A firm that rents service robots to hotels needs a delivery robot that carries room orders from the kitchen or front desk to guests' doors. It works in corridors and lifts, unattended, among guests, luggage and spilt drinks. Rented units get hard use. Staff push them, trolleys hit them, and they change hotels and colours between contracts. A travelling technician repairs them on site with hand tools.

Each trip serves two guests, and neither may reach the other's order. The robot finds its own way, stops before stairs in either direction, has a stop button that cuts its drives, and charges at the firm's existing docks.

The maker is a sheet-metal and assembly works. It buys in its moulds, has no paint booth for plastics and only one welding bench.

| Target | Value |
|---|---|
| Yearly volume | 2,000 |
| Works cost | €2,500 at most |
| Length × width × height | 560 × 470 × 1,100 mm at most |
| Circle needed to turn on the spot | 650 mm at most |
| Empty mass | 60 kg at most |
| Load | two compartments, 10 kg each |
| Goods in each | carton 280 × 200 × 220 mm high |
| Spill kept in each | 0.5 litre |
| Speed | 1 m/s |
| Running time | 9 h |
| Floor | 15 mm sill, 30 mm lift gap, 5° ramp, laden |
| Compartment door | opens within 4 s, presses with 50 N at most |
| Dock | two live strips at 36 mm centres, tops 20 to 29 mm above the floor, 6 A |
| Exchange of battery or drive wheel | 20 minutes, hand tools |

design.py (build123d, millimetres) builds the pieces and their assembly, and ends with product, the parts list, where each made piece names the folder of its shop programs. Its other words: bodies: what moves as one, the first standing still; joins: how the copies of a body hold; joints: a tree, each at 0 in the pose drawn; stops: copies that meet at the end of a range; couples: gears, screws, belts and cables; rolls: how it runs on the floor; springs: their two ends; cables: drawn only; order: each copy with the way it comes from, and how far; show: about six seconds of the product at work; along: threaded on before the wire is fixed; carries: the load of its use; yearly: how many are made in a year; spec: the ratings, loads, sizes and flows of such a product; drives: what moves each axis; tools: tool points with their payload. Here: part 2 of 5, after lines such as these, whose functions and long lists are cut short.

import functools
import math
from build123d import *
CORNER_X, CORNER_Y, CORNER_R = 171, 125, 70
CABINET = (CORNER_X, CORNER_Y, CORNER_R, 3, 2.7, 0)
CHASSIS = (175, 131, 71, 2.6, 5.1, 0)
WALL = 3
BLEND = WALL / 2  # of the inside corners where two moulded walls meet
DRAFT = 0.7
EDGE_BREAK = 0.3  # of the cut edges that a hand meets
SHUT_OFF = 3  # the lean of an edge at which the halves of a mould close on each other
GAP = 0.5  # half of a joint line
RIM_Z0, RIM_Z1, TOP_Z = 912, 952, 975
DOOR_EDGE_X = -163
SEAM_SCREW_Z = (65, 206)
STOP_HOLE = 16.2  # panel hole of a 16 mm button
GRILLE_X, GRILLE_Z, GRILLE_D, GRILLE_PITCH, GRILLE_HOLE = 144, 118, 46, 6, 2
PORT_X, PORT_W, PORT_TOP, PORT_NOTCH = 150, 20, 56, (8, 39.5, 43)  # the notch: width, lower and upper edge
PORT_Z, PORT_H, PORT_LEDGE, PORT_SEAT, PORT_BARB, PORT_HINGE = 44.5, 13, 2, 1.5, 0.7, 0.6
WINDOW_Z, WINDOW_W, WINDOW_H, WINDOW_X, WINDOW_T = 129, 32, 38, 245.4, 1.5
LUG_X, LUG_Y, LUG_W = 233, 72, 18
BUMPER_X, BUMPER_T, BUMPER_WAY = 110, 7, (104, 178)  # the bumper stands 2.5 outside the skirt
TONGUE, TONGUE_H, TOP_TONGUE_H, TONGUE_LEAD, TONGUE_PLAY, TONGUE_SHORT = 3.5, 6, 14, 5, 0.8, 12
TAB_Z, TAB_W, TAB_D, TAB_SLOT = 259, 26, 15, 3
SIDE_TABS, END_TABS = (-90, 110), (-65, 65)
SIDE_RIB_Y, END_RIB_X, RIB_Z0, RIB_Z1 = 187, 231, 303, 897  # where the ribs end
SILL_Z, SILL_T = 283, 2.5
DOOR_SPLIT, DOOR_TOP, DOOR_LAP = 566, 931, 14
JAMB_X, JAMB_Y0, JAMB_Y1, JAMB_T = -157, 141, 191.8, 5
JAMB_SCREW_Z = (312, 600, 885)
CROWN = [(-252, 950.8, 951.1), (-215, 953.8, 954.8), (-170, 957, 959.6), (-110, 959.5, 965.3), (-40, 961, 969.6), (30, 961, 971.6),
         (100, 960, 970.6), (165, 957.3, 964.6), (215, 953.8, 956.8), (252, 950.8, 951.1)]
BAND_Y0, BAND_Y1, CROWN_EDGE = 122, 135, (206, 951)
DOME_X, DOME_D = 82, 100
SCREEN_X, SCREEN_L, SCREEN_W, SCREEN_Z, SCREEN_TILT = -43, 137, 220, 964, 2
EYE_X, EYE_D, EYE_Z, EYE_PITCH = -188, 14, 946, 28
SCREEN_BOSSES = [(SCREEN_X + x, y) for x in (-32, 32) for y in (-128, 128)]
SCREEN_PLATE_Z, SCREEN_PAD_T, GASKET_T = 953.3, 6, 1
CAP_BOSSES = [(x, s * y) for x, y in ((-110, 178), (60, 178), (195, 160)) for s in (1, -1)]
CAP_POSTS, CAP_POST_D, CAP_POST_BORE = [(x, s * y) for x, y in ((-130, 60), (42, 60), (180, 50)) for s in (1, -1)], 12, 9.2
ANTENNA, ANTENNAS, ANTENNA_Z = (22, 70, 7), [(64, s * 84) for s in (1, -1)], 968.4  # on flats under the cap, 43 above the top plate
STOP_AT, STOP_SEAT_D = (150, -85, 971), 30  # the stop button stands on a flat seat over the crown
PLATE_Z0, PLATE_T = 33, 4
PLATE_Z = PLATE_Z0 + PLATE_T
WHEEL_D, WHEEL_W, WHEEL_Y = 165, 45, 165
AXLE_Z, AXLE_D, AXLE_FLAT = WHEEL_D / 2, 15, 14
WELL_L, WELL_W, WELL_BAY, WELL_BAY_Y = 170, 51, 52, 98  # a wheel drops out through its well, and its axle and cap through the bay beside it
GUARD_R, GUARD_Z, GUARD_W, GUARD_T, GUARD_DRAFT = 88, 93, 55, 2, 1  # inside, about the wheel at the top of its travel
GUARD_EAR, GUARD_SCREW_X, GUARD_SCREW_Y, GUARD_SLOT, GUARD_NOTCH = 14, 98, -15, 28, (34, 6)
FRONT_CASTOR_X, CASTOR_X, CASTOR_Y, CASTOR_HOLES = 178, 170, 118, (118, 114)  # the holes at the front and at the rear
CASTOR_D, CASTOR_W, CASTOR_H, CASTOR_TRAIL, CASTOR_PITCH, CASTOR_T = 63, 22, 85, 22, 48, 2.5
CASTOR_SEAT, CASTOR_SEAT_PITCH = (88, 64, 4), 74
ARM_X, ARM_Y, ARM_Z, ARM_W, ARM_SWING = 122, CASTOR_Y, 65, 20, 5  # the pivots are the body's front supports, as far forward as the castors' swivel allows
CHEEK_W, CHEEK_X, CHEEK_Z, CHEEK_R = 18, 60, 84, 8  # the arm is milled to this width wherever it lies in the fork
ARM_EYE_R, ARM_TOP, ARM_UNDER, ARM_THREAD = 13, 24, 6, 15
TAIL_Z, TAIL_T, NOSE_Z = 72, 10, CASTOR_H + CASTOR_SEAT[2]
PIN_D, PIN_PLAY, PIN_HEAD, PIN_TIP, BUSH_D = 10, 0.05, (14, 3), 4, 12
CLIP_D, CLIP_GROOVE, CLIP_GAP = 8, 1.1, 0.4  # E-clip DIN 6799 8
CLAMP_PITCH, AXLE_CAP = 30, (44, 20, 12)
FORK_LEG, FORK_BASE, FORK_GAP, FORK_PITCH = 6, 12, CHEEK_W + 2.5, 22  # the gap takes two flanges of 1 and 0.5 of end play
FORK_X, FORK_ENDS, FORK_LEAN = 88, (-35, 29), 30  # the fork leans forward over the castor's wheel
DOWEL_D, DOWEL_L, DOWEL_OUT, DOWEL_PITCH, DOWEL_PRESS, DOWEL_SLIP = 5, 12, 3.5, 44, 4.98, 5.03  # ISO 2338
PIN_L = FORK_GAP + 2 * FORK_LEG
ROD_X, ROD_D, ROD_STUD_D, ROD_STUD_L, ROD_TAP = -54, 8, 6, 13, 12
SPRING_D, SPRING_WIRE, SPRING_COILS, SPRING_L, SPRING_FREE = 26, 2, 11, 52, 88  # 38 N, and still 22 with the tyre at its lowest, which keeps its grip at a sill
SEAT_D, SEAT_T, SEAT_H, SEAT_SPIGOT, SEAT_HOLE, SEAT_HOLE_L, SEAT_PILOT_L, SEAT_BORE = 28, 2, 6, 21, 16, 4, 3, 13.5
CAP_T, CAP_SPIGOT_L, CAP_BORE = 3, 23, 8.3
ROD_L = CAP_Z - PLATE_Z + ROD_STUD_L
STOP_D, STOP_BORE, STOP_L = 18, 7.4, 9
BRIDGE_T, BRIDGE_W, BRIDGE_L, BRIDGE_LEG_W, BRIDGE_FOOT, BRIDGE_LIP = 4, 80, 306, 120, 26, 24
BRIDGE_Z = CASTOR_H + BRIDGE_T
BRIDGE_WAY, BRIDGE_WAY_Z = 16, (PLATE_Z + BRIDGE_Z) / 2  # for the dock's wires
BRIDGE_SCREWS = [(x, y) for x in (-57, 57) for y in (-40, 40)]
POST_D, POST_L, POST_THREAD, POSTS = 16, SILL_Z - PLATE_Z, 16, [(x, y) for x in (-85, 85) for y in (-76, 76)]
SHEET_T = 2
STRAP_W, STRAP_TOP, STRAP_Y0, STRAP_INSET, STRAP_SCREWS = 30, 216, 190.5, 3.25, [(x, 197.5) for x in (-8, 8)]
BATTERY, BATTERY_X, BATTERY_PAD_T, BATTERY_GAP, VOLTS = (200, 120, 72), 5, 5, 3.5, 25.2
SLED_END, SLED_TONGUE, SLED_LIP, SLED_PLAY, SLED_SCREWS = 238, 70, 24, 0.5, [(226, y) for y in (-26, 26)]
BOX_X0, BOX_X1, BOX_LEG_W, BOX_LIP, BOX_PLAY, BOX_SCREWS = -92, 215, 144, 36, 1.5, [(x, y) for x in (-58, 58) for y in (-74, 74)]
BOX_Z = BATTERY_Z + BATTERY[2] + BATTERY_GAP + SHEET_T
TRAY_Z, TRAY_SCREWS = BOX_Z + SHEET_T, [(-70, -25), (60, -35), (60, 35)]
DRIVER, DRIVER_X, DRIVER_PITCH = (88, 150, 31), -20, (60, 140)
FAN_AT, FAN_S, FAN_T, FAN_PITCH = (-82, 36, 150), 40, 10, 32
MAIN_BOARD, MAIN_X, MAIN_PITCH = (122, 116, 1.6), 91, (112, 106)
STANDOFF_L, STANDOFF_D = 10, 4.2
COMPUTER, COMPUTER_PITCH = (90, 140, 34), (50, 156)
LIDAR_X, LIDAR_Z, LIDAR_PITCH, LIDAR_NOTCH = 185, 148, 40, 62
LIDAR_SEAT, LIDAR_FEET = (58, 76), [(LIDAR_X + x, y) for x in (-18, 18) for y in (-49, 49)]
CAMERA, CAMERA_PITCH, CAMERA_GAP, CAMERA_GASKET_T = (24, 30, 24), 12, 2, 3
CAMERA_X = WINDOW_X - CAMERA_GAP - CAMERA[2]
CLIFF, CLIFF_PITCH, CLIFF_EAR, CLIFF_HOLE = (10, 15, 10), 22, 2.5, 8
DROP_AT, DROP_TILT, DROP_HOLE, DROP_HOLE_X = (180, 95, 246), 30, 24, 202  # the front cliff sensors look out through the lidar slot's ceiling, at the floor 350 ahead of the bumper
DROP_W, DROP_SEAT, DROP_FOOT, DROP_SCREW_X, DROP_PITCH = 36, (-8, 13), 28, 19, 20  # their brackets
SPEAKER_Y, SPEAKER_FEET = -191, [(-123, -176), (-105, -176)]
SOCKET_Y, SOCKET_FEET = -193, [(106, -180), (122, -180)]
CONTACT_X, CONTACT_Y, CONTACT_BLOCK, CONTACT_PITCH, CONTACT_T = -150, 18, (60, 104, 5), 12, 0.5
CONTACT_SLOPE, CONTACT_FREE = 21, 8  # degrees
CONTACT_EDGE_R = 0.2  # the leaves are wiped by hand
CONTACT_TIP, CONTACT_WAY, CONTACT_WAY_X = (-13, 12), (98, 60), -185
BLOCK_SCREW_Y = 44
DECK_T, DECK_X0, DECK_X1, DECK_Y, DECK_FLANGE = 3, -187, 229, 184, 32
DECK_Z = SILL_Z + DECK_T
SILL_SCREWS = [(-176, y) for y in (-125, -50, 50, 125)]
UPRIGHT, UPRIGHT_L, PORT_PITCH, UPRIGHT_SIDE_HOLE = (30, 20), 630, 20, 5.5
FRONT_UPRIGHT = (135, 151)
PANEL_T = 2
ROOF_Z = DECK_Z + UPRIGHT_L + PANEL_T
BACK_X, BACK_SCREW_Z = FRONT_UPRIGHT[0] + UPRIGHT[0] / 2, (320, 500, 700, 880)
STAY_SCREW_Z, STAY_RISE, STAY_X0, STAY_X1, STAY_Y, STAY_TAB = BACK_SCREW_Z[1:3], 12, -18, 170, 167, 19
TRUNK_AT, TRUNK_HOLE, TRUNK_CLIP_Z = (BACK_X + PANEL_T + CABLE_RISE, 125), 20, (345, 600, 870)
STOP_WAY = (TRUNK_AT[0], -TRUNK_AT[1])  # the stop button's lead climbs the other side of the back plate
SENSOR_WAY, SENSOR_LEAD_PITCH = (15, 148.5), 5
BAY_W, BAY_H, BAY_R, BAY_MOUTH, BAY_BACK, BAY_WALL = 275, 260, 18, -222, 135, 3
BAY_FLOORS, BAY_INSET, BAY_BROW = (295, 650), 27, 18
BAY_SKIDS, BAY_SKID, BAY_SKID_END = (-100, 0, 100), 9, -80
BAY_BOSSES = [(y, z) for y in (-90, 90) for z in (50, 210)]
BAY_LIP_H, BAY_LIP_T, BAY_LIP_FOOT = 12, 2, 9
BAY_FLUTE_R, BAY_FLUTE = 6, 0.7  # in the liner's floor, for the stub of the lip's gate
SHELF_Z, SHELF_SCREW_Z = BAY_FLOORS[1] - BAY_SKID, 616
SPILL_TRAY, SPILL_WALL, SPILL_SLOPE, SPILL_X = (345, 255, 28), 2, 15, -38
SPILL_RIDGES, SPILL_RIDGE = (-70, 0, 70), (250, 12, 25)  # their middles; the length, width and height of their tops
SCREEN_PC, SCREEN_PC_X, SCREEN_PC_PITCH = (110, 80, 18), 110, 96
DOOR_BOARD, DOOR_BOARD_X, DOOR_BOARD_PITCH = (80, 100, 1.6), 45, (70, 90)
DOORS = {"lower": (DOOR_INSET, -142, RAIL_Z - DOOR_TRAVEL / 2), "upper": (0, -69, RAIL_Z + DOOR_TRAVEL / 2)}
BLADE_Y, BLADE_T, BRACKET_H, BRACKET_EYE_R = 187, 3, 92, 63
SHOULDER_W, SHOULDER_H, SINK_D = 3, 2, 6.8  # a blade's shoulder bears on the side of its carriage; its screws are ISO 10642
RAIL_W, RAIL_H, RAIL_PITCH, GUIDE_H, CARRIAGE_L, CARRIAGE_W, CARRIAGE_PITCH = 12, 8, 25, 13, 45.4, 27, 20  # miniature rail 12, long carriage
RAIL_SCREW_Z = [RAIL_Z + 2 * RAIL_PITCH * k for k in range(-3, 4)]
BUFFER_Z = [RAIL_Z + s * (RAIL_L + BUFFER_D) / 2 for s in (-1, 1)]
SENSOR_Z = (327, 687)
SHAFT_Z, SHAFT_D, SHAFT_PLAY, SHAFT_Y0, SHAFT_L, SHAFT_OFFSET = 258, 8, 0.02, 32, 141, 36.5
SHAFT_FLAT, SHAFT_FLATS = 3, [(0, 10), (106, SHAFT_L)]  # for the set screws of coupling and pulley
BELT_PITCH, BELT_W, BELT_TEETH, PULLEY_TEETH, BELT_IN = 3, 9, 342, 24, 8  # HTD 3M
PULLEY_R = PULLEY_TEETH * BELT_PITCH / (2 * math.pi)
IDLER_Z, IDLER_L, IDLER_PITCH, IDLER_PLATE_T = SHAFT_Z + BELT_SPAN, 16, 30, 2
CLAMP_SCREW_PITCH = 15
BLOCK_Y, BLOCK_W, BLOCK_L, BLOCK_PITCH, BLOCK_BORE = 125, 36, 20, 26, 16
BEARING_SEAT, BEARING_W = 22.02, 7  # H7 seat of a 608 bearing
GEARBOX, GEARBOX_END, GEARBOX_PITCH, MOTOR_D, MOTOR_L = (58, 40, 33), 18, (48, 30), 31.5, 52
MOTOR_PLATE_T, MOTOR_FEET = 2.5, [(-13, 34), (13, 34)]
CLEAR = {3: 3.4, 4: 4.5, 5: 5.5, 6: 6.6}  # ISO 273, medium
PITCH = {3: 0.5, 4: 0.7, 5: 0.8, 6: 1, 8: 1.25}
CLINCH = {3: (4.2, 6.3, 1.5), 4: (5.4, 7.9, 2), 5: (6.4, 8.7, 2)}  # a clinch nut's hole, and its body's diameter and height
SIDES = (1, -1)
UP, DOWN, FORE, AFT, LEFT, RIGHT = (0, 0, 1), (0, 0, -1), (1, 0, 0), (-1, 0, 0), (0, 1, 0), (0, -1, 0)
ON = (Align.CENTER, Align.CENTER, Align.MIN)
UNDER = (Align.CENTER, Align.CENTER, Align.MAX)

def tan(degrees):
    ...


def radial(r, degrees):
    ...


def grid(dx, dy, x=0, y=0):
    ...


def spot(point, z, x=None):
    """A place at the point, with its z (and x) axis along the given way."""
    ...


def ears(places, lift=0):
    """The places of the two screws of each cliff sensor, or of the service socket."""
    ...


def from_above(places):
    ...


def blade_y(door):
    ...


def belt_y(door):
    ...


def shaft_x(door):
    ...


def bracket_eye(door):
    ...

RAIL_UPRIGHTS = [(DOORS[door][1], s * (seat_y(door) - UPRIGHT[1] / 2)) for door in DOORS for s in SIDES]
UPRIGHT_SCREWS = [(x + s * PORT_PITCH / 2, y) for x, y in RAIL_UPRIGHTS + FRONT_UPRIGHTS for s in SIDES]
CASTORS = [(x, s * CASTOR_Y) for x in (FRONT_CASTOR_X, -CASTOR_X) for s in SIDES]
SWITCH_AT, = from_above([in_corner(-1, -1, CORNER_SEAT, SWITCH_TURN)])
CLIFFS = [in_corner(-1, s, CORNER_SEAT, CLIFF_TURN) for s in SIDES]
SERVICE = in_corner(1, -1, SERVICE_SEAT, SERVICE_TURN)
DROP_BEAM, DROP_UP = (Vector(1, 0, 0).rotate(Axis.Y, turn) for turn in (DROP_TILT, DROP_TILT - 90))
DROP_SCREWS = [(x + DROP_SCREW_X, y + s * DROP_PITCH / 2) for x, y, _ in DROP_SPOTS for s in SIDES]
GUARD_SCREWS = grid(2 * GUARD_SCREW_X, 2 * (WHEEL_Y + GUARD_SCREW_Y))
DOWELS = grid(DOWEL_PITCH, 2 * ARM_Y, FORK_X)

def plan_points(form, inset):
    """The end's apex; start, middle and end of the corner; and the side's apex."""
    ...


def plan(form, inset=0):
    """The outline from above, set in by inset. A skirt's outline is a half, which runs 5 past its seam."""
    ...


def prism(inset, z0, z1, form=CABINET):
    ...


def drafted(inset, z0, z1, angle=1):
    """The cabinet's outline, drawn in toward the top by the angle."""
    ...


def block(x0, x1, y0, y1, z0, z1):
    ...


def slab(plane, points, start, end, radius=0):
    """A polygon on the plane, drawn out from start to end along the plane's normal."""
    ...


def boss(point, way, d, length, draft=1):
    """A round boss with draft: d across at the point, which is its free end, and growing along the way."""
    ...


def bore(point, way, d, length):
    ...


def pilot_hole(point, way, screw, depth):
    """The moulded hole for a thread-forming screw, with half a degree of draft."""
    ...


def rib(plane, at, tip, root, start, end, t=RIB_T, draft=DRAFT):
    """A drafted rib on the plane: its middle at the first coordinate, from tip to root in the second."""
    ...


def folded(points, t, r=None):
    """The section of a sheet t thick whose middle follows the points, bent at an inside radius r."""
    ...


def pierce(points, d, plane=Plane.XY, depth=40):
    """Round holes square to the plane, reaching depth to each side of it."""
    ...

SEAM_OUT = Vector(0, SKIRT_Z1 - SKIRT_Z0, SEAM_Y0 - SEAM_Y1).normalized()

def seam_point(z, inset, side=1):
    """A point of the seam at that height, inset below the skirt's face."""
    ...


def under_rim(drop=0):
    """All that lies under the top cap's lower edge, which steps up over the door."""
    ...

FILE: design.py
# ================================================================ Top cap
@functools.cache
def crown(drop=0):
    """All that lies under the top's surface: a low crown, a raised band along its middle, and a round dome."""
    edge_y, edge_z = CROWN_EDGE
    with BuildPart() as top:
        for x, foot, band in CROWN:
            with BuildSketch(Plane.YZ.offset(x)):
                with BuildLine():
                    for s in SIDES:
                        ThreePointArc((s * edge_y, edge_z - drop), (s * (edge_y + BAND_Y1) / 2, 0.6 * foot + 0.4 * edge_z + 0.1 - drop), (s * BAND_Y1, foot - drop))
                        Line((s * BAND_Y1, foot - drop), (s * BAND_Y0, band - drop))
                    ThreePointArc((BAND_Y0, band - drop), (0, band + 0.8 - drop), (-BAND_Y0, band - drop))
                    Polyline((edge_y, edge_z - drop), (edge_y, 890), (-edge_y, 890), (-edge_y, edge_z - drop))
                make_face()
        loft()
        with BuildSketch(Plane.XZ):
            with BuildLine():
                Polyline((DOME_X, TOP_Z - drop), (DOME_X, 950), (DOME_X + DOME_D * 0.7, 950), (DOME_X + DOME_D * 0.7, TOP_Z - 7 - drop))
                TangentArc((DOME_X, TOP_Z - drop), (DOME_X + DOME_D * 0.7, TOP_Z - 7 - drop), tangent=(1, 0))
            make_face()
        revolve(axis=Axis((DOME_X, 0, 0), UP))
    return top.part


@functools.cache
def cap_flank(inset):
    with BuildPart() as body:
        loft([Pos(0, 0, RIM_Z0 - 5 - inset) * plan(CABINET, inset - (5 + inset) * tan(1)), Pos(0, 0, TOP_Z + 5) * plan(CABINET, inset + (TOP_Z + 5 - RIM_Z0) * tan(1))], ruled=True)
    return body.part


def cap_body(inset):
    with BuildPart() as body:
        add(cap_flank(inset))
        add(crown(inset), mode=Mode.INTERSECT)
    return body.part


SCREEN_SEAT = Plane(Location((SCREEN_X, 0, SCREEN_Z), (0, -SCREEN_TILT, 0)))


def screen_well(grow, z0):
    """The bevelled well that the screen lies under, grown by a wall, from z0 above the screen's seat."""
    with BuildPart() as well:
        for z in (z0, 14):
            with BuildSketch(SCREEN_SEAT.offset(z)):
                RectangleRounded(SCREEN_L - 4 + 2 * grow + 0.6 * z, SCREEN_W - 4 + 2 * grow + 0.6 * z, 3 + grow + 0.3 * z)
        loft(ruled=True)
    return well.part


def make_top_cap():
    eye_bosses = [(EYE_X, s * EYE_PITCH / 2, EYE_Z) for s in SIDES]
    with BuildPart() as room:
        add(cap_body(WALL))
        fillet([e for e in room.edges() if e.length > 2 * CORNER_X and round(abs(e.center().Y)) in (BAND_Y0, BAND_Y1)], 2 * WALL)
        fillet([e for e in room.edges() if e.bounding_box().min.Z > DOOR_TOP and cap_flank(WALL).shell().distance_to(e @ 0.5) < 0.01], BLEND)
        add(screen_well(WALL, 0), mode=Mode.SUBTRACT)
        add([boss((x, y, ROOF_Z), UP, 8, 60, 0.5) for x, y in CAP_BOSSES], mode=Mode.SUBTRACT)
        add([boss((x, y, SCREEN_PLATE_Z), UP, 6.5, 25) for x, y in SCREEN_BOSSES], mode=Mode.SUBTRACT)
        add([boss(p, UP, 6, 25) for p in eye_bosses], mode=Mode.SUBTRACT)
        add([Pos(x, y, ANTENNA_Z) * Box(ANTENNA[0] + 2, ANTENNA[1] + 2, 10, align=ON, mode=Mode.PRIVATE) for x, y in ANTENNAS], mode=Mode.SUBTRACT)
        add([boss((x, y, ROOF_Z), UP, CAP_POST_D, 60, 0.5) - boss((x, y, ROOF_Z), UP, CAP_POST_BORE, 60, -0.5) for x, y in CAP_POSTS], mode=Mode.SUBTRACT)  # they stand on the top plate
        add(boss((*STOP_AT[:2], STOP_AT[2] - WALL), DOWN, STOP_SEAT_D - 2.5, 10, 45))  # keeps the wall even under the stop button's seat
    with BuildPart() as cap:
        add(cap_body(0))
        fillet([e for e in cap.edges() if e.length > 2 * CORNER_X and round(abs(e.center().Y)) == BAND_Y1], WALL)
        add(boss(STOP_AT, DOWN, STOP_SEAT_D, 12, 45))
        add(under_rim(), mode=Mode.SUBTRACT)
        add(room.part, mode=Mode.SUBTRACT)
        add(screen_well(0, -3), mode=Mode.SUBTRACT)
        add(pierce([(EYE_X, 0)], EYE_D, Plane.XY.offset(RIM_Z1), 15), mode=Mode.SUBTRACT)
        add(pierce([STOP_AT[:2]], STOP_HOLE, Plane.XY.offset(STOP_AT[2]), 6), mode=Mode.SUBTRACT)
        add([pilot_hole((x, y, ROOF_Z), UP, 4.2, 33) for x, y in CAP_BOSSES], mode=Mode.SUBTRACT)
        add([pilot_hole((x, y, SCREEN_PLATE_Z), UP, 2.9, 9) for x, y in SCREEN_BOSSES], mode=Mode.SUBTRACT)
        add([pilot_hole(p, UP, 2.9, 10) for p in eye_bosses], mode=Mode.SUBTRACT)
    return cap.part


# ================================================================ Bays
def bay_room(grow):
    """The room of a bay over its floor, grown by a wall."""
    mouth, back = BAY_MOUTH, BAY_BACK + grow
    with BuildPart() as room:
        with BuildSketch(Plane.YZ.offset(mouth)):
            with Locations((0, BAY_H / 2)):
                RectangleRounded(BAY_W + 2 * grow, BAY_H + 2 * grow, BAY_R + grow)
        extrude(amount=back - mouth, taper=DRAFT)
        fillet(room.faces().sort_by(Axis.X)[-1].edges(), 8 + grow)
    return room.part


def bay_lip_gate():
    """The lip is fed from below, at the root of its dam."""
    return -plan_points(CABINET, BAY_INSET + BAY_LIP_T)[0].X


def make_bay_liner():
    with BuildPart() as liner:
        add(bay_room(BAY_WALL))
        add(prism(BAY_INSET + 1, -50, 350), mode=Mode.INTERSECT)
        flange = prism(BAY_INSET, 1 - BAY_SKID, BAY_H + BAY_BROW) - prism(BAY_INSET + BAY_WALL, -50, 350)
        add(flange & block(-260, DOOR_EDGE_X - GAP, -230, 230, -50, 350))
        fillet(liner.edges(Select.NEW), BLEND)
        for y in BAY_SKIDS:  # they stand on the deck or shelf
            add(rib(Plane.YX, y, BAY_SKID_END, BAY_MOUTH, -4, BAY_SKID, 3.8, 0.5) & prism(BAY_INSET + 1, -50, 350))
        add([bay_room(0), boss((bay_lip_gate() + 2, 0, BAY_FLUTE_R - BAY_FLUTE), AFT, 2 * BAY_FLUTE_R, 10)], mode=Mode.SUBTRACT)
        add([boss((BACK_X, y, z), AFT, 7, BACK_X - BAY_BACK - 1) for y, z in BAY_BOSSES])
        add(boss((BACK_X + 4, 0, BAY_H / 2), AFT, 6, BACK_X + 3 - BAY_BACK))  # the sprue's stub locates the liner
        add([pilot_hole((BACK_X, y, z), AFT, 3.5, 12.5) for y, z in BAY_BOSSES], mode=Mode.SUBTRACT)
    return liner.part


def make_bay_lip():
    """A dam across the bay's mouth, on a foot that is bonded to the floor and its rounded corners."""
    with BuildPart() as behind:
        add(bay_room(-BAY_LIP_T))
        add(drafted(BAY_INSET + BAY_LIP_T + 0.4, 0, BAY_H / 2, -1), mode=Mode.INTERSECT)
        fillet([e for e in behind.edges(Select.NEW) if e.center().X < DOOR_EDGE_X and e.center().Z < BAY_H / 2 - 1], BAY_LIP_T / 2)
    with BuildPart() as lip:
        add(bay_room(0))
        add(drafted(BAY_INSET, 0, BAY_LIP_H), mode=Mode.INTERSECT)
        add(block(-260, DOOR_EDGE_X, -230, 230, -50, 50), mode=Mode.INTERSECT)
        add([drafted(BAY_INSET + BAY_LIP_FOOT, -1, BAY_LIP_H + 1, -1), behind.part], mode=Mode.SUBTRACT)
    return lip.part


def spill_room(inset, past=0):
    (length, width, height), side = SPILL_TRAY, inset * tan(45 - SPILL_SLOPE / 2)
    with BuildPart() as room:
        with BuildSketch(Plane.XY.offset(inset)):
            RectangleRounded(length - 20 - 2 * side, width - 20 - 2 * side, 20 - side)
        extrude(amount=height - inset + past, taper=-SPILL_SLOPE)
        fillet(room.faces().sort_by(Axis.Z)[0].edges(), 6 - inset)
    return room.part


def spill_ridges(inset):
    """The ridges that hold the carton over a spill, made smaller all round by inset."""
    length, width, top = SPILL_RIDGE
    with BuildPart() as ridge:
        for z in (-1, top - inset):
            spread = (top - z) * tan(SPILL_SLOPE) - inset / math.cos(math.radians(SPILL_SLOPE))
            with BuildSketch(Plane.XY.offset(z)):
                RectangleRounded(length + 2 * spread, width + 2 * spread, 5 + spread)
        loft(ruled=True)
        fillet(ridge.edges().group_by(Axis.Z)[-1], 3 - inset)
    return [Pos(0, y, 0) * ridge.part for y in SPILL_RIDGES]


def make_spill_tray():
    with BuildPart() as tray:
        add(spill_room(0))
        add(spill_room(SPILL_WALL) - spill_ridges(0), mode=Mode.SUBTRACT)
        add(spill_ridges(SPILL_WALL), mode=Mode.SUBTRACT)  # they are hollow from below
    return tray.part


def make_screen_gasket():
    with BuildPart() as gasket:
        with BuildSketch():
            RectangleRounded(SCREEN_L + 10, SCREEN_W + 8, 4)
            RectangleRounded(SCREEN_L - 3, SCREEN_W - 3, 3, mode=Mode.SUBTRACT)
        extrude(amount=-GASKET_T)
    return gasket.part


def make_screen_pad():
    with BuildPart() as pad:
        with BuildSketch():
            RectangleRounded(20, 180, 3)
        extrude(amount=SCREEN_PAD_T)
    return pad.part


def channel(width, drop, t):
    """The section of a sheet with both edges bent down; its top face lies at 0."""
    return folded([(s * (width - t) / 2, -t / 2 - down) for s, down in ((-1, drop), (-1, 0), (1, 0), (1, drop))], t)


def make_screen_plate():
    with BuildPart() as plate:
        extrude(Plane.XZ * channel(86, 14, PANEL_T), amount=136, both=True)
        add(pierce([(x - SCREEN_X, y) for x, y in SCREEN_BOSSES], CLEAR[3]), mode=Mode.SUBTRACT)
        with BuildSketch():
            with GridLocations(50, 110, 2, 2):
                RectangleRounded(14, 80, 5)
        extrude(amount=-PANEL_T, mode=Mode.SUBTRACT)
    return plate.part


# ================================================================ Chassis
def make_base_plate():
    tapped = {3: from_above(ears([*CLIFFS, SERVICE])),
              4: [*BOX_SCREWS, *SLED_SCREWS, *GUARD_SCREWS, *grid(2 * LUG_X, 2 * LUG_Y), *SPEAKER_FEET, *SOCKET_FEET, *[(CONTACT_X, s * BLOCK_SCREW_Y) for s in SIDES]]}
    plain = {CLEAR[6]: [*POSTS, *grid(FORK_PITCH, 2 * ARM_Y, FORK_X), *[(x - CASTOR_X, y) for x, y in BRIDGE_SCREWS]], CLEAR[5]: [(ROD_X, s * ARM_Y) for s in SIDES],
             CLEAR[4]: [(x, s * y) for x, y in STRAP_SCREWS for s in SIDES], DOWEL_SLIP: DOWELS, STOP_HOLE: [SWITCH_AT], BRIDGE_WAY: [BUMPER_WAY],
             CLIFF_HOLE: from_above(CLIFFS), CASTOR_HOLES[0]: CASTORS[:2], CASTOR_HOLES[1]: CASTORS[2:]}
    with BuildPart() as plate:
        with BuildSketch():
            add(plan(CHASSIS, WALL + 1.2))
            with Locations(*[(0, s * WHEEL_Y) for s in SIDES]):
                RectangleRounded(WELL_L, WELL_W, 6, mode=Mode.SUBTRACT)
            with Locations(*[(0, s * (WELL_BAY_Y + WHEEL_Y) / 2) for s in SIDES]):
                RectangleRounded(WELL_BAY, WHEEL_Y - WELL_BAY_Y, 6, mode=Mode.SUBTRACT)
            with Locations((CONTACT_WAY_X, 0)):
                RectangleRounded(*CONTACT_WAY, 4, mode=Mode.SUBTRACT)
            for d, points in [*tapped.items(), *plain.items()]:
                with Locations(*points):
                    Circle(d / 2, mode=Mode.SUBTRACT)
        extrude(amount=PLATE_T)
        underside = plate.faces().sort_by(Axis.Z)[0]
        chamfer([e for e in underside.edges() if not e.is_closed or e.radius > CLEAR[6] / 2 + 0.1], EDGE_BREAK)
    return plate.part


def guard_body(grow):
    """The room round a wheel, over the base plate and grown by a wall."""
    r, centre, half = GUARD_R + grow, Vector(0, GUARD_Z - PLATE_Z), GUARD_W / 2 + grow
    shoulder, top = centre + radial(r, GUARD_DRAFT), centre.Y + r + 1
    foot, crest = shoulder.X + shoulder.Y * tan(GUARD_DRAFT), half - top * tan(GUARD_DRAFT)
    with BuildPart() as body:
        with BuildSketch(Plane.XZ):
            with BuildLine():
                ThreePointArc(shoulder, centre + radial(r, 90), (-shoulder.X, shoulder.Y))
                Polyline(shoulder, (foot, 0), (-foot, 0), (-shoulder.X, shoulder.Y))
            make_face()
        extrude(amount=half + 1, both=True)
        add(slab(Plane.YZ, [(-half, 0), (half, 0), (crest, top), (-crest, top)], -foot - 1, foot + 1), mode=Mode.INTERSECT)
        fillet([e for e in body.edges() if e.center().Z > 1 and abs(e.center().Y) > 1], 3 + grow)
    return body.part


def guard_openings():
    """The slot for the axle in the inner wall, and the notch over the seam strap's foot in the outer one."""
    r, z, (width, height) = GUARD_SLOT / 2, GUARD_Z - PLATE_Z, GUARD_NOTCH
    foot = r + (z + r) * tan(SHUT_OFF)
    slot = slab(Plane.XZ, [(-foot, 0), (foot, 0), (r, z + r), (-r, z + r)], 0, GUARD_W)
    notch = slab(Plane.XZ, [(-width / 2 - 1, 0), (width / 2 + 1, 0), (width / 2, height), (-width / 2, height)], -GUARD_W, 0)
    return [slot, notch]


def make_wheel_guard():
    """A housing that keeps the leads off the tyre, and what the tyre throws off the boards."""
    with BuildPart() as guard:
        with BuildSketch():
            with Locations((0, GUARD_SCREW_Y)):
                SlotCenterToCenter(2 * GUARD_SCREW_X, GUARD_EAR)
                with GridLocations(2 * GUARD_SCREW_X, 0, 2, 1):
                    Circle(CLEAR[4] / 2, mode=Mode.SUBTRACT)
        extrude(amount=GUARD_T)
        add(guard_body(GUARD_T))
        add([guard_body(0), *guard_openings()], mode=Mode.SUBTRACT)
    return guard.part


def make_battery_sled():
    """The pack lies between a lip and two stops, and is drawn out forward by the tongue."""
    t, (length, width, _) = SHEET_T, BATTERY
    back, stop = (BATTERY_X + s * (length / 2 + SLED_PLAY + t / 2) for s in (-1, 1))
    upturned = lambda x0, x1: Plane.XZ * folded([(x0, t / 2), (x1, t / 2), (x1, SLED_LIP)], t)
    with BuildPart() as sled:
        extrude(upturned(stop - 10, back), amount=width / 2, both=True)
        extrude(upturned(BATTERY_X, SLED_END - t / 2), amount=SLED_TONGUE / 2, both=True)
        for s in SIDES:
            extrude(Pos(0, s * width / 2) * upturned(BATTERY_X, stop), amount=(width - SLED_TONGUE) / 2 - 2 * t, dir=(0, -s, 0))
        add(pierce(SLED_SCREWS, CLEAR[4], Plane.XY, 3), mode=Mode.SUBTRACT)
    return sled.part


def hat(width, height, foot, t):
    """The section of a top hat: its legs stand width apart at their middles, on feet that reach out by foot."""
    half = [(width / 2, height - t / 2), (width / 2, t / 2), (width / 2 + foot, t / 2)]
    return folded([*[(-x, z) for x, z in half[::-1]], *half], t)

def make_castor_bridge():
    height = BRIDGE_Z - PLATE_Z
    with BuildPart() as bridge:
        extrude(Plane.XZ * hat(BRIDGE_W, height, BRIDGE_FOOT, BRIDGE_T), amount=BRIDGE_L / 2, both=True)
        for s in SIDES:  # the castors swing under the short legs
            add(block(-80, 80, s * 130 - 130 + BRIDGE_LEG_W / 2, s * 130 + 130 - BRIDGE_LEG_W / 2, -1, height - BRIDGE_LIP), mode=Mode.SUBTRACT)
        add(block(-80, 0, -CONTACT_WAY[1] / 2, CONTACT_WAY[1] / 2, -1, 4 * BRIDGE_T), mode=Mode.SUBTRACT)  # the tips of the charging contacts rise here
        top = Plane.XY.offset(height)
        add(pierce([p for s in SIDES for p in grid(CASTOR_PITCH, CASTOR_PITCH, 0, s * CASTOR_Y)], CLEAR[6], top, 6), mode=Mode.SUBTRACT)
        add(pierce(grid(*COMPUTER_PITCH), 4, top, 6), mode=Mode.SUBTRACT)
        add(pierce(BRIDGE_SCREWS, CLEAR[6], Plane.XY, 6), mode=Mode.SUBTRACT)
        add(bore((0, 0, BRIDGE_WAY_Z - PLATE_Z), FORE, BRIDGE_WAY, 50), mode=Mode.SUBTRACT)
    return bridge.part


def make_post():
    with BuildPart() as post:
        Cylinder(POST_D / 2, POST_L, align=ON)
        chamfer(post.edges().filter_by(GeomType.CIRCLE), 0.5)
        add([tapped_hole((0, 0, z), way, 6, POST_THREAD) for z, way in ((0, UP), (POST_L, DOWN))], mode=Mode.SUBTRACT)
    return post.part


def make_seam_strap():
    tip = seam_point(STRAP_TOP, STRAP_INSET + SHEET_T / 2)
    heel = tip.Y + (tip.Z - PLATE_Z - SHEET_T / 2) * SEAM_OUT.Z / SEAM_OUT.Y
    with BuildPart() as strap:
        section = folded([(STRAP_Y0, SHEET_T / 2), (heel, SHEET_T / 2), (tip.Y, tip.Z - PLATE_Z)], SHEET_T)
        extrude(Plane.YZ * section, amount=STRAP_W / 2, both=True)
        add(pierce(STRAP_SCREWS, CLINCH[4][0], Plane.XY, 3), mode=Mode.SUBTRACT)
        add([bore(seam_point(z, 8) - Vector(0, 0, PLATE_Z), SEAM_OUT, CLINCH[5][0], 8) for z in SEAM_SCREW_Z], mode=Mode.SUBTRACT)
    return strap.part


def make_battery_box():
    """A tunnel over the pack, whose roof reaches forward between the castors and carries the boards and the lidar."""
    height, t = BOX_Z - PLATE_Z, SHEET_T
    with BuildPart() as box:
        extrude(Plane.YZ.offset(BOX_X0) * hat(BATTERY[1] + 2 * BOX_PLAY + t, height, 20, t), amount=BOX_X1 - BOX_X0, dir=FORE)
        add([block(x0, x1, -100, 100, -1, height - BOX_LIP) for x0, x1 in ((BOX_X0, -BOX_LEG_W / 2), (BOX_LEG_W / 2, BOX_X1))], mode=Mode.SUBTRACT)
        add(pierce(BOX_SCREWS, CLEAR[4], Plane.XY, 3), mode=Mode.SUBTRACT)
        add(pierce([*TRAY_SCREWS, *LIDAR_FEET], CLINCH[4][0], Plane.XY.offset(height), 3), mode=Mode.SUBTRACT)
    return box.part


def make_battery_pad():
    with BuildPart() as pad:
        with BuildSketch():
            RectangleRounded(105, 100, 5)
        extrude(amount=BATTERY_PAD_T)
    return pad.part


def make_board_tray():
    x, y, z = FAN_AT
    with BuildPart() as tray:
        with BuildSketch():
            with Locations((x + 5, 0)):
                RectangleRounded(MAIN_X + MAIN_BOARD[0] / 2 + 2 - x - 5, 122, 3, align=(Align.MIN, Align.CENTER))
            with Locations((DRIVER_X, 0)):
                RectangleRounded(DRIVER[0] + 4, DRIVER[1] + 6, 4)
        extrude(amount=SHEET_T)
        leg = folded([(x + 10, SHEET_T / 2), (x + SHEET_T / 2, SHEET_T / 2), (x + SHEET_T / 2, z - BOX_Z + 23)], SHEET_T)
        extrude(Plane.XZ.offset(-y) * leg, amount=22, both=True)
        wall = Plane.YZ.offset(x)
        add([*pierce([(y, z - BOX_Z)], FAN_S - 5, wall, 3), *pierce(grid(FAN_PITCH, FAN_PITCH, y, z - BOX_Z), CLINCH[3][0], wall, 3)], mode=Mode.SUBTRACT)
        add([*pierce(TRAY_SCREWS, CLEAR[4]), *pierce(grid(*DRIVER_PITCH, DRIVER_X), CLINCH[4][0]), *pierce(grid(*MAIN_PITCH, MAIN_X), STANDOFF_D)], mode=Mode.SUBTRACT)
    return tray.part


def make_lidar_bracket():
    """A top hat under the lidar, with a flange at the front for the depth camera."""
    t, height, (length, width), wall = SHEET_T, LIDAR_Z - BOX_Z, LIDAR_SEAT, CAMERA_X - LIDAR_X - SHEET_T / 2
    with BuildPart() as bracket:
        extrude(Plane.YZ * hat(width, height, 20, t), amount=length / 2, both=True)
        extrude(Plane.XZ * folded([(0, height - t / 2), (wall, height - t / 2), (wall, 1)], t), amount=CAMERA[0] / 2 + 3, both=True)
        add(pierce([(x - LIDAR_X, y) for x, y in LIDAR_FEET], CLEAR[4], Plane.XY, 3), mode=Mode.SUBTRACT)
        add(pierce(grid(LIDAR_PITCH, LIDAR_PITCH), CLEAR[3], Plane.XY.offset(height), 3), mode=Mode.SUBTRACT)
        add(pierce([(s * CAMERA_PITCH / 2, WINDOW_Z - BOX_Z) for s in SIDES], CLEAR[3], Plane.YZ.offset(wall), 3), mode=Mode.SUBTRACT)
    return bracket.part


DROP_FACE = Plane(origin=(0, 0, 0), x_dir=DROP_UP, z_dir=-DROP_BEAM)


def make_cliff_bracket():
    """Hangs a front cliff sensor under the deck, tilted down; about the sensor's lens."""
    t, top = SHEET_T, SILL_Z - DROP_AT[2]
    toe, knee = (DROP_BEAM * (t / 2) + DROP_UP * along for along in DROP_SEAT)
    with BuildPart() as bracket:
        extrude(Plane.XZ * folded([(toe.X, toe.Z), (knee.X, knee.Z), (knee.X, top - t / 2), (DROP_FOOT, top - t / 2)], t), amount=DROP_W / 2, both=True)
        add([*pierce([(0, 0)], CLIFF_HOLE, DROP_FACE, 3), *pierce([(0, s * CLIFF_PITCH / 2) for s in SIDES], CLINCH[3][0], DROP_FACE, 3)], mode=Mode.SUBTRACT)
        add(pierce([(DROP_SCREW_X, s * DROP_PITCH / 2) for s in SIDES], CLEAR[3], Plane.XY.offset(top), 3), mode=Mode.SUBTRACT)
    return bracket.part


def upstand(y, x0, x1, top, feet):
    """A plate that stands on the base plate with its outer face at y, on a foot turned inward."""
    t, (foot_x0, foot_y), (foot_x1, _) = SHEET_T, *feet
    with BuildPart() as bracket:
        extrude(Plane.YZ.offset(foot_x0 - 7) * folded([(foot_y + 8, t / 2), (y + t / 2, t / 2), (y + t / 2, 10)], t), amount=foot_x1 - foot_x0 + 14, dir=FORE)
        add(slab(Plane.XZ, [(x0, 2 * t + 1), (x1, 2 * t + 1), (x1, top), (x0, top)], -y - t, -y, 2))
        add(pierce(feet, CLEAR[4], Plane.XY, 3), mode=Mode.SUBTRACT)
    return bracket.part


def make_speaker_bracket():
    z, face = GRILLE_Z - PLATE_Z, Plane.XZ.offset(-SPEAKER_Y)
    with BuildPart() as bracket:
        add(upstand(SPEAKER_Y, -GRILLE_X - 29, SPEAKER_FEET[1][0] + 11, z + 29, SPEAKER_FEET))
        add([*pierce([(-GRILLE_X, z)], 48, face, 3), *pierce(grid(42, 42, -GRILLE_X, z), CLINCH[3][0], face, 3)], mode=Mode.SUBTRACT)
    return bracket.part


def make_socket_bracket():
    with BuildPart() as bracket:
        add(upstand(SOCKET_Y, SOCKET_FEET[0][0] - 11, PORT_X + 9, 22, SOCKET_FEET))
        add(slab(Plane.XZ, [(PORT_X - 9, 0.5), (PORT_X + 9, 0.5), (PORT_X + 9, 12), (PORT_X - 9, 12)], -SOCKET_Y - SHEET_T, -SOCKET_Y, 2))
        add(pierce([(PORT_X, PORT_Z - PLATE_Z)], 8.2, Plane.XZ.offset(-SOCKET_Y), 3), mode=Mode.SUBTRACT)
    return bracket.part


CONTACT_SCREWS = grid(CONTACT_PITCH, 2 * CONTACT_Y)


def make_contact_block():
    with BuildPart() as insulator:
        with BuildSketch():
            RectangleRounded(*CONTACT_BLOCK[:2], 5)
            with Locations(*CONTACT_SCREWS):
                Circle(CLEAR[3] / 2, mode=Mode.SUBTRACT)
            with GridLocations(0, 2 * BLOCK_SCREW_Y, 1, 2):
                Circle(CLEAR[4] / 2, mode=Mode.SUBTRACT)
        extrude(amount=-CONTACT_BLOCK[2])
    return insulator.part


def contact_leaf():
    """A leaf that presses on its block's edge until the dock's bar lifts its knee."""
    rest = Vector(-CONTACT_BLOCK[0] / 2, 0) + radial(CONTACT_T / 2, 90 + CONTACT_SLOPE)
    hump, knee = rest + radial(16, CONTACT_SLOPE), rest - radial(41, CONTACT_SLOPE)
    with BuildPart() as leaf:
        section = folded([(12, CONTACT_T / 2), (-11, CONTACT_T / 2), hump, knee, knee + Vector(CONTACT_TIP)], CONTACT_T, 2)
        extrude(Plane.XZ * section, amount=8, both=True)
        add(pierce([(s * CONTACT_PITCH / 2, 0) for s in SIDES], CLEAR[3], Plane.XY, 2), mode=Mode.SUBTRACT)
    return leaf.part


def make_charging_contact():
    with BuildPart() as contact:
        add(contact_leaf())
        fillet([e for face in contact.faces().filter_by(Plane.XZ) for e in face.edges() if e.length > CONTACT_T + 0.01], CONTACT_EDGE_R)
    return contact.part


# ================================================================ Suspension
def make_pivot_fork():
    with BuildPart() as fork:
        extrude(Plane.YZ * fork_section(), amount=60, both=True)
        add(slab(Plane.XZ, [(FORK_ENDS[n] + z * tan(FORK_LEAN), z) for n, z in ((0, -1), (1, -1), (1, 50), (0, 50))], -PIN_L, PIN_L), mode=Mode.INTERSECT)
        add(pierce([(ARM_X - FORK_X, ARM_Z - PLATE_Z)], PIN_D, Plane.XZ, PIN_L), mode=Mode.SUBTRACT)
        chamfer([e for e in fork.edges().filter_by(GeomType.CIRCLE) if abs(e.radius - PIN_D / 2) < 0.01 and abs(e.arc_center.Y) > PIN_L / 2 - 1], 0.5)
        for d, pitch in ((6, FORK_PITCH), (DOWEL_PRESS, DOWEL_PITCH)):
            add(pierce([(s * pitch / 2, 0) for s in SIDES], d, Plane.XY, FORK_BASE + 1), mode=Mode.SUBTRACT)
    return fork.part


def fork_section():
    height = ARM_Z - PLATE_Z + ARM_EYE_R
    with BuildSketch() as section:
        Rectangle(PIN_L, height, align=(Align.CENTER, Align.MIN))
        with Locations((0, FORK_BASE)):
            Rectangle(FORK_GAP, height, align=(Align.CENTER, Align.MIN), mode=Mode.SUBTRACT)
        fillet(section.vertices().group_by(Axis.Y)[1], 3)
        fillet([*section.vertices().group_by(Axis.Y)[0], *section.vertices().group_by(Axis.Y)[-1]], 1)
    return section.sketch


def arm_outline():
    """The bogie's arm from the side, about the wheel's axle: a tail for the spring, a belly for the pivot and a nose for the castor."""
    tail, heel, seat, belly = ROD_X - 16, AXLE_CAP[0] / 2 + 2, TAIL_Z - AXLE_Z, ARM_Z - ARM_EYE_R - AXLE_Z
    nose, neck, tip = NOSE_Z - AXLE_Z, FRONT_CASTOR_X - CASTOR_SEAT[0] / 2 - 2, FRONT_CASTOR_X + CASTOR_SEAT[0] / 2
    with BuildSketch() as outline:
        with BuildLine():
            Polyline((tip, ARM_TOP), (-heel, ARM_TOP), (-heel - 11, seat), (tail, seat), (tail, seat - TAIL_T), (-heel - 1, seat - TAIL_T), (-heel, -ARM_UNDER),
                     (heel + 2, -ARM_UNDER), (ARM_X - 10, belly), (neck - 6, belly), (neck, belly + 6), (neck, nose), (tip, nose), close=True)
        make_face()
        fillet(outline.vertices(), 2)
    return outline.sketch


def make_wheel_arm():
    with BuildPart() as arm:
        extrude(Plane.XZ * arm_outline(), amount=ARM_W / 2, both=True)
        with BuildSketch(Plane.XY.offset(CHEEK_Z - AXLE_Z)):
            with Locations(*[((CHEEK_X + FRONT_CASTOR_X) / 2, s * (CHEEK_W / 2 + CHEEK_R)) for s in SIDES]):
                SlotCenterToCenter(FRONT_CASTOR_X - CHEEK_X, 2 * CHEEK_R)
        extrude(amount=PLATE_Z - CHEEK_Z, mode=Mode.SUBTRACT)
        with BuildSketch(Plane.XZ):
            with Locations((0, -10)):
                SlotCenterToCenter(20, AXLE_D, rotation=90)
            with Locations((ARM_X, ARM_Z - AXLE_Z)):
                Circle(BUSH_D / 2)
        extrude(amount=ARM_W, both=True, mode=Mode.SUBTRACT)
        chamfer([e for e in arm.edges().filter_by(GeomType.CIRCLE) if abs(e.radius - BUSH_D / 2) < 0.01], 0.4)
        add([tapped_hole((s * CLAMP_PITCH / 2, 0, -ARM_UNDER), UP, 6, ARM_THREAD) for s in SIDES], mode=Mode.SUBTRACT)
        with Locations((ROD_X, 0, TAIL_Z - AXLE_Z)):  # a stepped hole: the seat's pilot lies in its mouth, and the lower stop bears under its step
            Cylinder(SEAT_HOLE / 2, SEAT_HOLE_L, align=UNDER, mode=Mode.SUBTRACT)
            with Locations((0, 0, -SEAT_HOLE_L)):
                CounterSinkHole(SEAT_BORE / 2, SEAT_HOLE / 2, TAIL_T, 118)
        add(pierce([(FRONT_CASTOR_X + s * CASTOR_SEAT_PITCH / 2, 0) for s in SIDES], 6), mode=Mode.SUBTRACT)
    return arm.part


def make_castor_seat():
    with BuildPart() as seat:
        with BuildSketch():
            RectangleRounded(*CASTOR_SEAT[:2], 5)
            with Locations(*grid(CASTOR_PITCH, CASTOR_PITCH), *[(s * CASTOR_SEAT_PITCH / 2, 0) for s in SIDES]):
                Circle(CLEAR[6] / 2, mode=Mode.SUBTRACT)
        extrude(amount=CASTOR_SEAT[2])
    return seat.part


def make_axle_cap():
    with BuildPart() as cap:
        Box(*AXLE_CAP, align=UNDER)
        with GridLocations(CLAMP_PITCH, 0, 2, 1):
            Hole(CLEAR[6] / 2)
    return cap.part


def turned(profile):
    """A round piece about z, from the radius and height of each corner."""
    with BuildPart() as piece:
        with BuildSketch(Plane.XZ):
            with BuildLine():
                Polyline(*profile, close=True)
            make_face()
        revolve(axis=Axis.Z)
    return piece.part


def tapped_hole(point, way, d, depth):
    """A blind thread, with its core hole three pitches deeper and the drill's point."""
    core, deep = d - PITCH[d], depth + 3 * PITCH[d]
    return spot(point, way) * turned([(0, 0), (d / 2, 0), (d / 2, depth), (core / 2, depth), (core / 2, deep), (0, deep + 0.3 * core)])


def make_pivot_pin():
    r, head, top, end = (PIN_D - PIN_PLAY) / 2, PIN_HEAD[0] / 2, PIN_HEAD[1], -PIN_L - PIN_TIP
    with BuildPart() as pin:
        add(turned([(0, top), (head - 0.5, top), (head, top - 0.5), (head, 0), (r, 0), (r, end + 0.8), (r - 0.8, end), (0, end)]))
        with BuildSketch(Plane.XY.offset(-PIN_L - CLIP_GAP)):
            Circle(PIN_D)
            Circle(CLIP_D / 2, mode=Mode.SUBTRACT)
        extrude(amount=-CLIP_GROOVE, mode=Mode.SUBTRACT)
    return pin.part


def make_spring_rod():
    r, stud, shoulder = ROD_D / 2, ROD_STUD_D / 2, ROD_L - ROD_STUD_L
    with BuildPart() as rod:
        add(turned([(0, 0), (r - 0.3, 0), (r, 0.3), (r, shoulder - 0.3), (r - 0.3, shoulder), (stud, shoulder), (stud, ROD_L - 0.7), (stud - 0.7, ROD_L), (0, ROD_L)]))
        add(tapped_hole((0, 0, 0), UP, 5, ROD_TAP), mode=Mode.SUBTRACT)
    return rod.part


def make_spring_seat():
    hole, pilot, spigot, foot = SEAT_BORE / 2, SEAT_HOLE / 2 - 0.1, SEAT_SPIGOT / 2, -SEAT_PILOT_L
    with BuildPart() as seat:
        add(turned([(hole, foot), (pilot - 0.3, foot), (pilot, foot + 0.3), (pilot, 0), (SEAT_D / 2, 0), (SEAT_D / 2, SEAT_T), (spigot, SEAT_T),
                    (spigot, SEAT_H - 0.5), (spigot - 0.5, SEAT_H), (hole, SEAT_H)]))
    return seat.part


def make_spring_cap():
    hole, socket, spigot = (ROD_STUD_D + 0.2) / 2, CAP_BORE / 2, SEAT_SPIGOT / 2
    with BuildPart() as cap:
        add(turned([(hole, CAP_T), (SEAT_D / 2 - 0.5, CAP_T), (SEAT_D / 2, CAP_T - 0.5), (SEAT_D / 2, 0), (spigot, 0), (spigot, 1 - CAP_SPIGOT_L), (spigot - 1, -CAP_SPIGOT_L),
                    (socket, -CAP_SPIGOT_L), (socket, 0), (hole, 0)]))
    return cap.part


def ring(bore_d, d, z0, z1):
    with BuildPart() as piece:
        with BuildSketch(Plane.XY.offset(z0)):
            Circle(d / 2)
            Circle(bore_d / 2, mode=Mode.SUBTRACT)
        extrude(amount=z1 - z0)
    return piece.part


def make_wheel_spring():
    return ring(SPRING_D - 2 * SPRING_WIRE, SPRING_D, 0, SPRING_L)


def make_arm_stop():
    return ring(STOP_BORE, STOP_D, 0, STOP_L)


# ================================================================ Cabinet frame
def make_deck():
    t, inner = DECK_T, 2 * DECK_T + 2
    with BuildPart() as deck:
        with BuildSketch():
            half = [(DECK_X0, 138), (JAMB_X - JAMB_T - 3, 162), (JAMB_X + 0.5, 162), (JAMB_X + 0.5, DECK_Y - inner), (196, DECK_Y - inner), (DECK_X1 - inner, 148)]
            with BuildLine():
                Polyline(*half, *[(x, -y) for x, y in half[::-1]], close=True)
            make_face()
            for name in DOORS:
                y0, y1 = belt_y(name) - 8, 172
                with Locations(*[(shaft_x(name), s * (y0 + y1) / 2) for s in SIDES]):
                    RectangleRounded(32, y1 - y0, 3, mode=Mode.SUBTRACT)
            with Locations(TRUNK_AT, SENSOR_WAY, STOP_WAY):
                Circle(TRUNK_HOLE / 2, mode=Mode.SUBTRACT)
        extrude(amount=t)
        edge = lambda s, at: folded([(s * (at - 2 * inner), t / 2), (s * (at - t / 2), t / 2), (s * (at - t / 2), -DECK_FLANGE)], t)
        for s in SIDES:  # stiffening flanges, which also take the panels' screws
            for x0, x1 in ((SIDE_TABS[0] - 20, SIDE_TABS[0] + 20), (-5, SIDE_TABS[1] + 50)):
                extrude(Plane.YZ.offset(x0) * edge(s, DECK_Y), amount=x1 - x0, dir=FORE)
        for y in END_TABS:
            extrude(Plane.XZ.offset(-y) * edge(1, DECK_X1), amount=20, both=True)
        drive_feet = [(shaft_x(name) + x, y) for name in DOORS for x, y in [*MOTOR_FEET, *grid(BLOCK_PITCH, 2 * BLOCK_Y)]]
        for d, points in ((CLEAR[6], POSTS), (CLEAR[5], UPRIGHT_SCREWS), (CLEAR[4], drive_feet), (3, [*SILL_SCREWS, *DROP_SCREWS]), (STANDOFF_D, grid(*DOOR_BOARD_PITCH, DOOR_BOARD_X))):
            add(pierce(points, d, Plane.XY, 4), mode=Mode.SUBTRACT)
        for s in SIDES:
            add(pierce([(x, TAB_Z - SILL_Z) for x in SIDE_TABS], 3, Plane.XZ.offset(s * DECK_Y), 4), mode=Mode.SUBTRACT)
        add(pierce([(y, TAB_Z - SILL_Z) for y in END_TABS], 3, Plane.YZ.offset(DECK_X1), 4), mode=Mode.SUBTRACT)
    return deck.part


def upright_section():
    """A hollow section with a web for the rail's screws and two ports for the end screws."""
    width, depth = UPRIGHT
    with BuildSketch() as voids:
        Rectangle(width - 10, depth - 5)
        Rectangle(6, depth, mode=Mode.SUBTRACT)
        with GridLocations(PORT_PITCH, 0, 2, 1):
            Circle(3.8, mode=Mode.SUBTRACT)
        fillet(voids.vertices(), 0.8)
    with BuildSketch() as section:
        RectangleRounded(width, depth, 1)
        add(voids.sketch, mode=Mode.SUBTRACT)
        with GridLocations(PORT_PITCH, 0, 2, 1):
            Circle((5 - PITCH[5]) / 2, mode=Mode.SUBTRACT)
    return section.sketch


def upright_threads(side_z, face_z):
    """Mouth, way, size and depth of the threads in an upright's ends, sides and outer face, and of the one for the shelf."""
    width, depth = UPRIGHT
    return [*[((s * PORT_PITCH / 2, 0, z), way, 5, 16) for z, way in ((0, UP), (UPRIGHT_L, DOWN)) for s in SIDES],
            *[((s * width / 2, UPRIGHT_SIDE_HOLE, z - DECK_Z), (-s, 0, 0), 4, 7) for s in SIDES for z in side_z],
            *[((0, depth / 2, z - DECK_Z), RIGHT, 3, 8) for z in face_z], ((0, -depth / 2, SHELF_SCREW_Z - DECK_Z), LEFT, 4, 8)]


def upright(side_z, face_z):
    """An upright, with its outer face to +y."""
    with BuildPart() as bar:
        extrude(upright_section(), amount=UPRIGHT_L, dir=UP)
        add([tapped_hole(*hole) for hole in upright_threads(side_z, face_z)], mode=Mode.SUBTRACT)
    return bar.part


UPRIGHT_FACE_Z = sorted([*RAIL_SCREW_Z, *BUFFER_Z, *SENSOR_Z, *[IDLER_Z + s * IDLER_PITCH / 2 for s in SIDES]])


def make_rail_upright():
    return upright(JAMB_SCREW_Z, UPRIGHT_FACE_Z)


def make_front_upright():
    return upright(BACK_SCREW_Z, [])


SHELF_Y, SHELF_X = FRONT_UPRIGHT[1] - UPRIGHT[1] / 2, (RAIL_UPRIGHTS[0][0], FRONT_UPRIGHT[0])


def make_shelf():
    with BuildPart() as shelf:
        extrude(Plane.YZ.offset(DECK_X0) * channel(2 * SHELF_Y, 32, PANEL_T), amount=BACK_X - 2 - DECK_X0, dir=FORE)
        add(pierce([(x, SHELF_SCREW_Z - SHELF_Z) for x in SHELF_X], CLEAR[4], Plane.XZ, SHELF_Y + 1), mode=Mode.SUBTRACT)
    return shelf.part


def make_top_plate():
    with BuildPart() as plate:
        with BuildSketch():
            add(plan(CABINET, TONGUE + WALL + TONGUE_PLAY))
            with Locations((DECK_X0, 0)):
                Rectangle(100, 400, align=(Align.MAX, Align.CENTER), mode=Mode.SUBTRACT)
            for s in SIDES:  # clears the liner's flange and the upper door
                Polygon(*[(x, s * y) for x, y in ((DECK_X0 - 1, 138), (DOOR_EDGE_X + 2, 152), (DOOR_EDGE_X + 2, 200), (DECK_X0 - 1, 200))][::s], align=None, mode=Mode.SUBTRACT)
            for d, points in ((CLEAR[5], UPRIGHT_SCREWS), (CLEAR[4], CAP_BOSSES), (CLINCH[4][0], [(SCREEN_PC_X, s * SCREEN_PC_PITCH / 2) for s in SIDES]), (TRUNK_HOLE, [TRUNK_AT, STOP_WAY])):
                with Locations(*points):
                    Circle(d / 2, mode=Mode.SUBTRACT)
        extrude(amount=-PANEL_T)
    return plate.part


BACK_SCREWS = [(s * (FRONT_UPRIGHT[1] + UPRIGHT_SIDE_HOLE), z) for z in BACK_SCREW_Z for s in SIDES]


def make_back_plate():
    with BuildPart() as plate:
        with BuildSketch():
            with Locations((0, DECK_Z + UPRIGHT_L / 2)):
                RectangleRounded(330, UPRIGHT_L - 20, 5)
            with Locations(*BACK_SCREWS):
                Circle(CLEAR[4] / 2, mode=Mode.SUBTRACT)
            for floor in BAY_FLOORS:
                with Locations(*[(y, floor + z) for y, z in BAY_BOSSES]):
                    Circle(2, mode=Mode.SUBTRACT)
                with Locations((0, floor + BAY_H / 2)):
                    Circle(3.4, mode=Mode.SUBTRACT)
                    with GridLocations(140, 0, 2, 1):
                        RectangleRounded(100, 110, 15, mode=Mode.SUBTRACT)
        extrude(amount=PANEL_T)
    return plate.part


def make_panel_stay():
    """A level frame close behind the ribs of the end and side panels; two tabs share screws with the back plate."""
    t, wall, x, y = PANEL_T, BACK_X + PANEL_T, END_RIB_X - GAP, SIDE_RIB_Y - GAP
    with BuildPart() as stay:
        with BuildSketch(Plane.XY.offset(-t / 2)) as outline:
            half = [(x, y), (STAY_X0, y), (STAY_X0, y - 8), (STAY_X0 + 30, STAY_Y), (STAY_X1, STAY_Y)]
            with BuildLine():
                Polyline(*half, *[(u, -v) for u, v in half[::-1]], close=True)
            make_face()
            fillet(outline.vertices().group_by(Axis.X)[-1], 50)
            fillet(outline.vertices().group_by(Axis.X)[0], 1)
        extrude(amount=t)
        tab = folded([(STAY_X1 + 5, 0), (wall + t / 2, 0), (wall + t / 2, STAY_RISE + 8)], t)
        for s in SIDES:
            extrude(Plane.XZ.offset(-s * (STAY_Y - 3)) * tab, amount=STAY_TAB, dir=(0, -s, 0))
        add(pierce([(y, STAY_RISE) for y, _ in BACK_SCREWS[:2]], CLEAR[4], Plane.YZ.offset(wall), 4), mode=Mode.SUBTRACT)
    return stay.part


# ================================================================ Door drives
def bracket_section(name):
    """A door bracket from above, about its carriage: an eye for the door's screws, a bend round the corner, and the blade with the shoulder that squares it."""
    inset, rail_x, _ = DOORS[name]
    centre, r = Vector(-CORNER_X - rail_x, CORNER_Y - blade_y(name)), blade_y(name) - CORNER_Y
    tip = SHAFT_OFFSET - PULLEY_R + 6
    with BuildSketch() as section:
        with BuildLine():
            for radius, y in ((r, 0), (r + BLADE_T, BLADE_T)):
                CenterArc(centre, radius, 90, 45)
                Line((centre.X, y), (tip, y))
            Line((tip, 0), (tip, BLADE_T))
            Line(centre + radial(r, 135), centre + radial(r + BLADE_T, 135))
        make_face()
        with Locations(centre + radial(BRACKET_EYE_R - inset, 135)):
            Circle(3.5)
        with Locations((-CARRIAGE_W / 2, -SHOULDER_H)):
            Rectangle(SHOULDER_W, SHOULDER_H + BLADE_T, align=(Align.MAX, Align.MIN))
    return section.sketch


CLAMP_X = SHAFT_OFFSET - PULLEY_R
CLAMP_HOLES, CARRIAGE_HOLES = [(CLAMP_X, s * CLAMP_SCREW_PITCH / 2) for s in SIDES], grid(CARRIAGE_PITCH, CARRIAGE_PITCH)


def bracket_threads(name):
    eye = bracket_eye(name) - Vector(DOORS[name][1], blade_y(name))
    return [((eye.X, eye.Y, s * BRACKET_H / 2), (0, 0, -s), 3, 9) for s in SIDES]


def door_bracket(name):
    with BuildPart() as bracket:
        extrude(bracket_section(name), amount=BRACKET_H / 2, both=True)
        add(pierce(CLAMP_HOLES, CLEAR[3], Plane.XZ, 5), mode=Mode.SUBTRACT)
        with Locations(*[spot((x, BLADE_T, z), LEFT) for x, z in CARRIAGE_HOLES]):
            CounterSinkHole(CLEAR[3] / 2, SINK_D / 2, BLADE_T + 1, 90)
        add([tapped_hole(*hole) for hole in bracket_threads(name)], mode=Mode.SUBTRACT)
    return bracket.part


def make_upper_bracket():
    return door_bracket("upper")


def make_lower_bracket():
    return door_bracket("lower")


BELT_BACK, BELT_LAND, BELT_TOOTH = 0.8, 0.4, [(0.45, 1.1), (0.9, 0)]  # from the pitch line; half a tooth: along the belt, below the land
CLAMP_L = GUIDE_H + BELT_IN + BELT_W / 2 + 0.5


def clamp_pockets():
    """The holes of the clamp's screws, and the pocket between them that keeps its walls even."""
    with BuildPart() as pockets:
        with BuildSketch():
            with Locations((0.3, 0)):
                RectangleRounded(4, 7.5, 1)
        extrude(amount=13, taper=1)
        add([pilot_hole((0, s * CLAMP_SCREW_PITCH / 2, 0), UP, 2.9, 13) for s in SIDES])
    return pockets.part


def make_belt_clamp():
    teeth = [(BELT_LAND + depth + 0.05, k * BELT_PITCH + side * (u + 0.05)) for k in range(-4, 5) for side in (-1, 1) for u, depth in BELT_TOOTH[::side]]
    with BuildPart() as clamp:
        with BuildSketch():
            with Locations((0.3, 0)):
                RectangleRounded(9, 21.6, 1)
        extrude(amount=CLAMP_L, taper=0.5)
        with BuildSketch(Plane.XY.offset(CLAMP_L - BELT_W - 1)):
            Polygon((-BELT_BACK, -13), *teeth, (-BELT_BACK, 13), align=None)
        extrude(amount=BELT_W + 1, taper=-0.5, mode=Mode.SUBTRACT)
        add(clamp_pockets(), mode=Mode.SUBTRACT)
    return clamp.part

def make_idler_plate():
    with BuildPart() as plate:
        with BuildSketch():
            with Locations((-10, 0)):
                RectangleRounded(SHAFT_OFFSET + 20, IDLER_PITCH + 20, 5, align=(Align.MIN, Align.CENTER))
            with GridLocations(0, IDLER_PITCH, 1, 2):  # slots to tighten the belt
                SlotCenterToCenter(8, CLEAR[3], rotation=90, mode=Mode.SUBTRACT)
            with Locations((SHAFT_OFFSET, 0)):
                Circle(CLEAR[5] / 2, mode=Mode.SUBTRACT)
        extrude(amount=IDLER_PLATE_T)
    return plate.part


def block_section():
    drop = SILL_Z - SHAFT_Z
    with BuildSketch() as section:
        with BuildLine():
            Polyline((-15, 0), (-BLOCK_W / 2, 12), (-BLOCK_W / 2, drop), (BLOCK_W / 2, drop), (BLOCK_W / 2, 12), (15, 0))
            ThreePointArc((15, 0), (0, -15), (-15, 0))
        make_face()
        fillet(section.vertices().group_by(Axis.Y)[-1], 1)
        Circle(BLOCK_BORE / 2, mode=Mode.SUBTRACT)
    return section.sketch


BLOCK_THREADS = [((s * BLOCK_PITCH / 2, SILL_Z - SHAFT_Z, 0), RIGHT, 4, 9) for s in SIDES]


def make_bearing_block():
    with BuildPart() as housing:
        extrude(block_section(), amount=BLOCK_L / 2, both=True)
        add(Pos(0, 0, BLOCK_L / 2) * turned([(0, 0), (BEARING_SEAT / 2 + 0.5, 0), (BEARING_SEAT / 2, -0.5), (BEARING_SEAT / 2, -BEARING_W), (0, -BEARING_W)]), mode=Mode.SUBTRACT)
        add([tapped_hole(*hole) for hole in BLOCK_THREADS], mode=Mode.SUBTRACT)
    return housing.part


def make_half_shaft():
    with BuildPart() as shaft:
        Cylinder((SHAFT_D - SHAFT_PLAY) / 2, SHAFT_L, align=ON)
        chamfer(shaft.edges().filter_by(GeomType.CIRCLE), 0.5)
        add([block(-SHAFT_D, -SHAFT_FLAT, -SHAFT_D, SHAFT_D, z0, z1) for z0, z1 in SHAFT_FLATS], mode=Mode.SUBTRACT)
    return shaft.part


GEARBOX_HOLES = grid(*GEARBOX_PITCH, GEARBOX_END - GEARBOX[0] / 2)
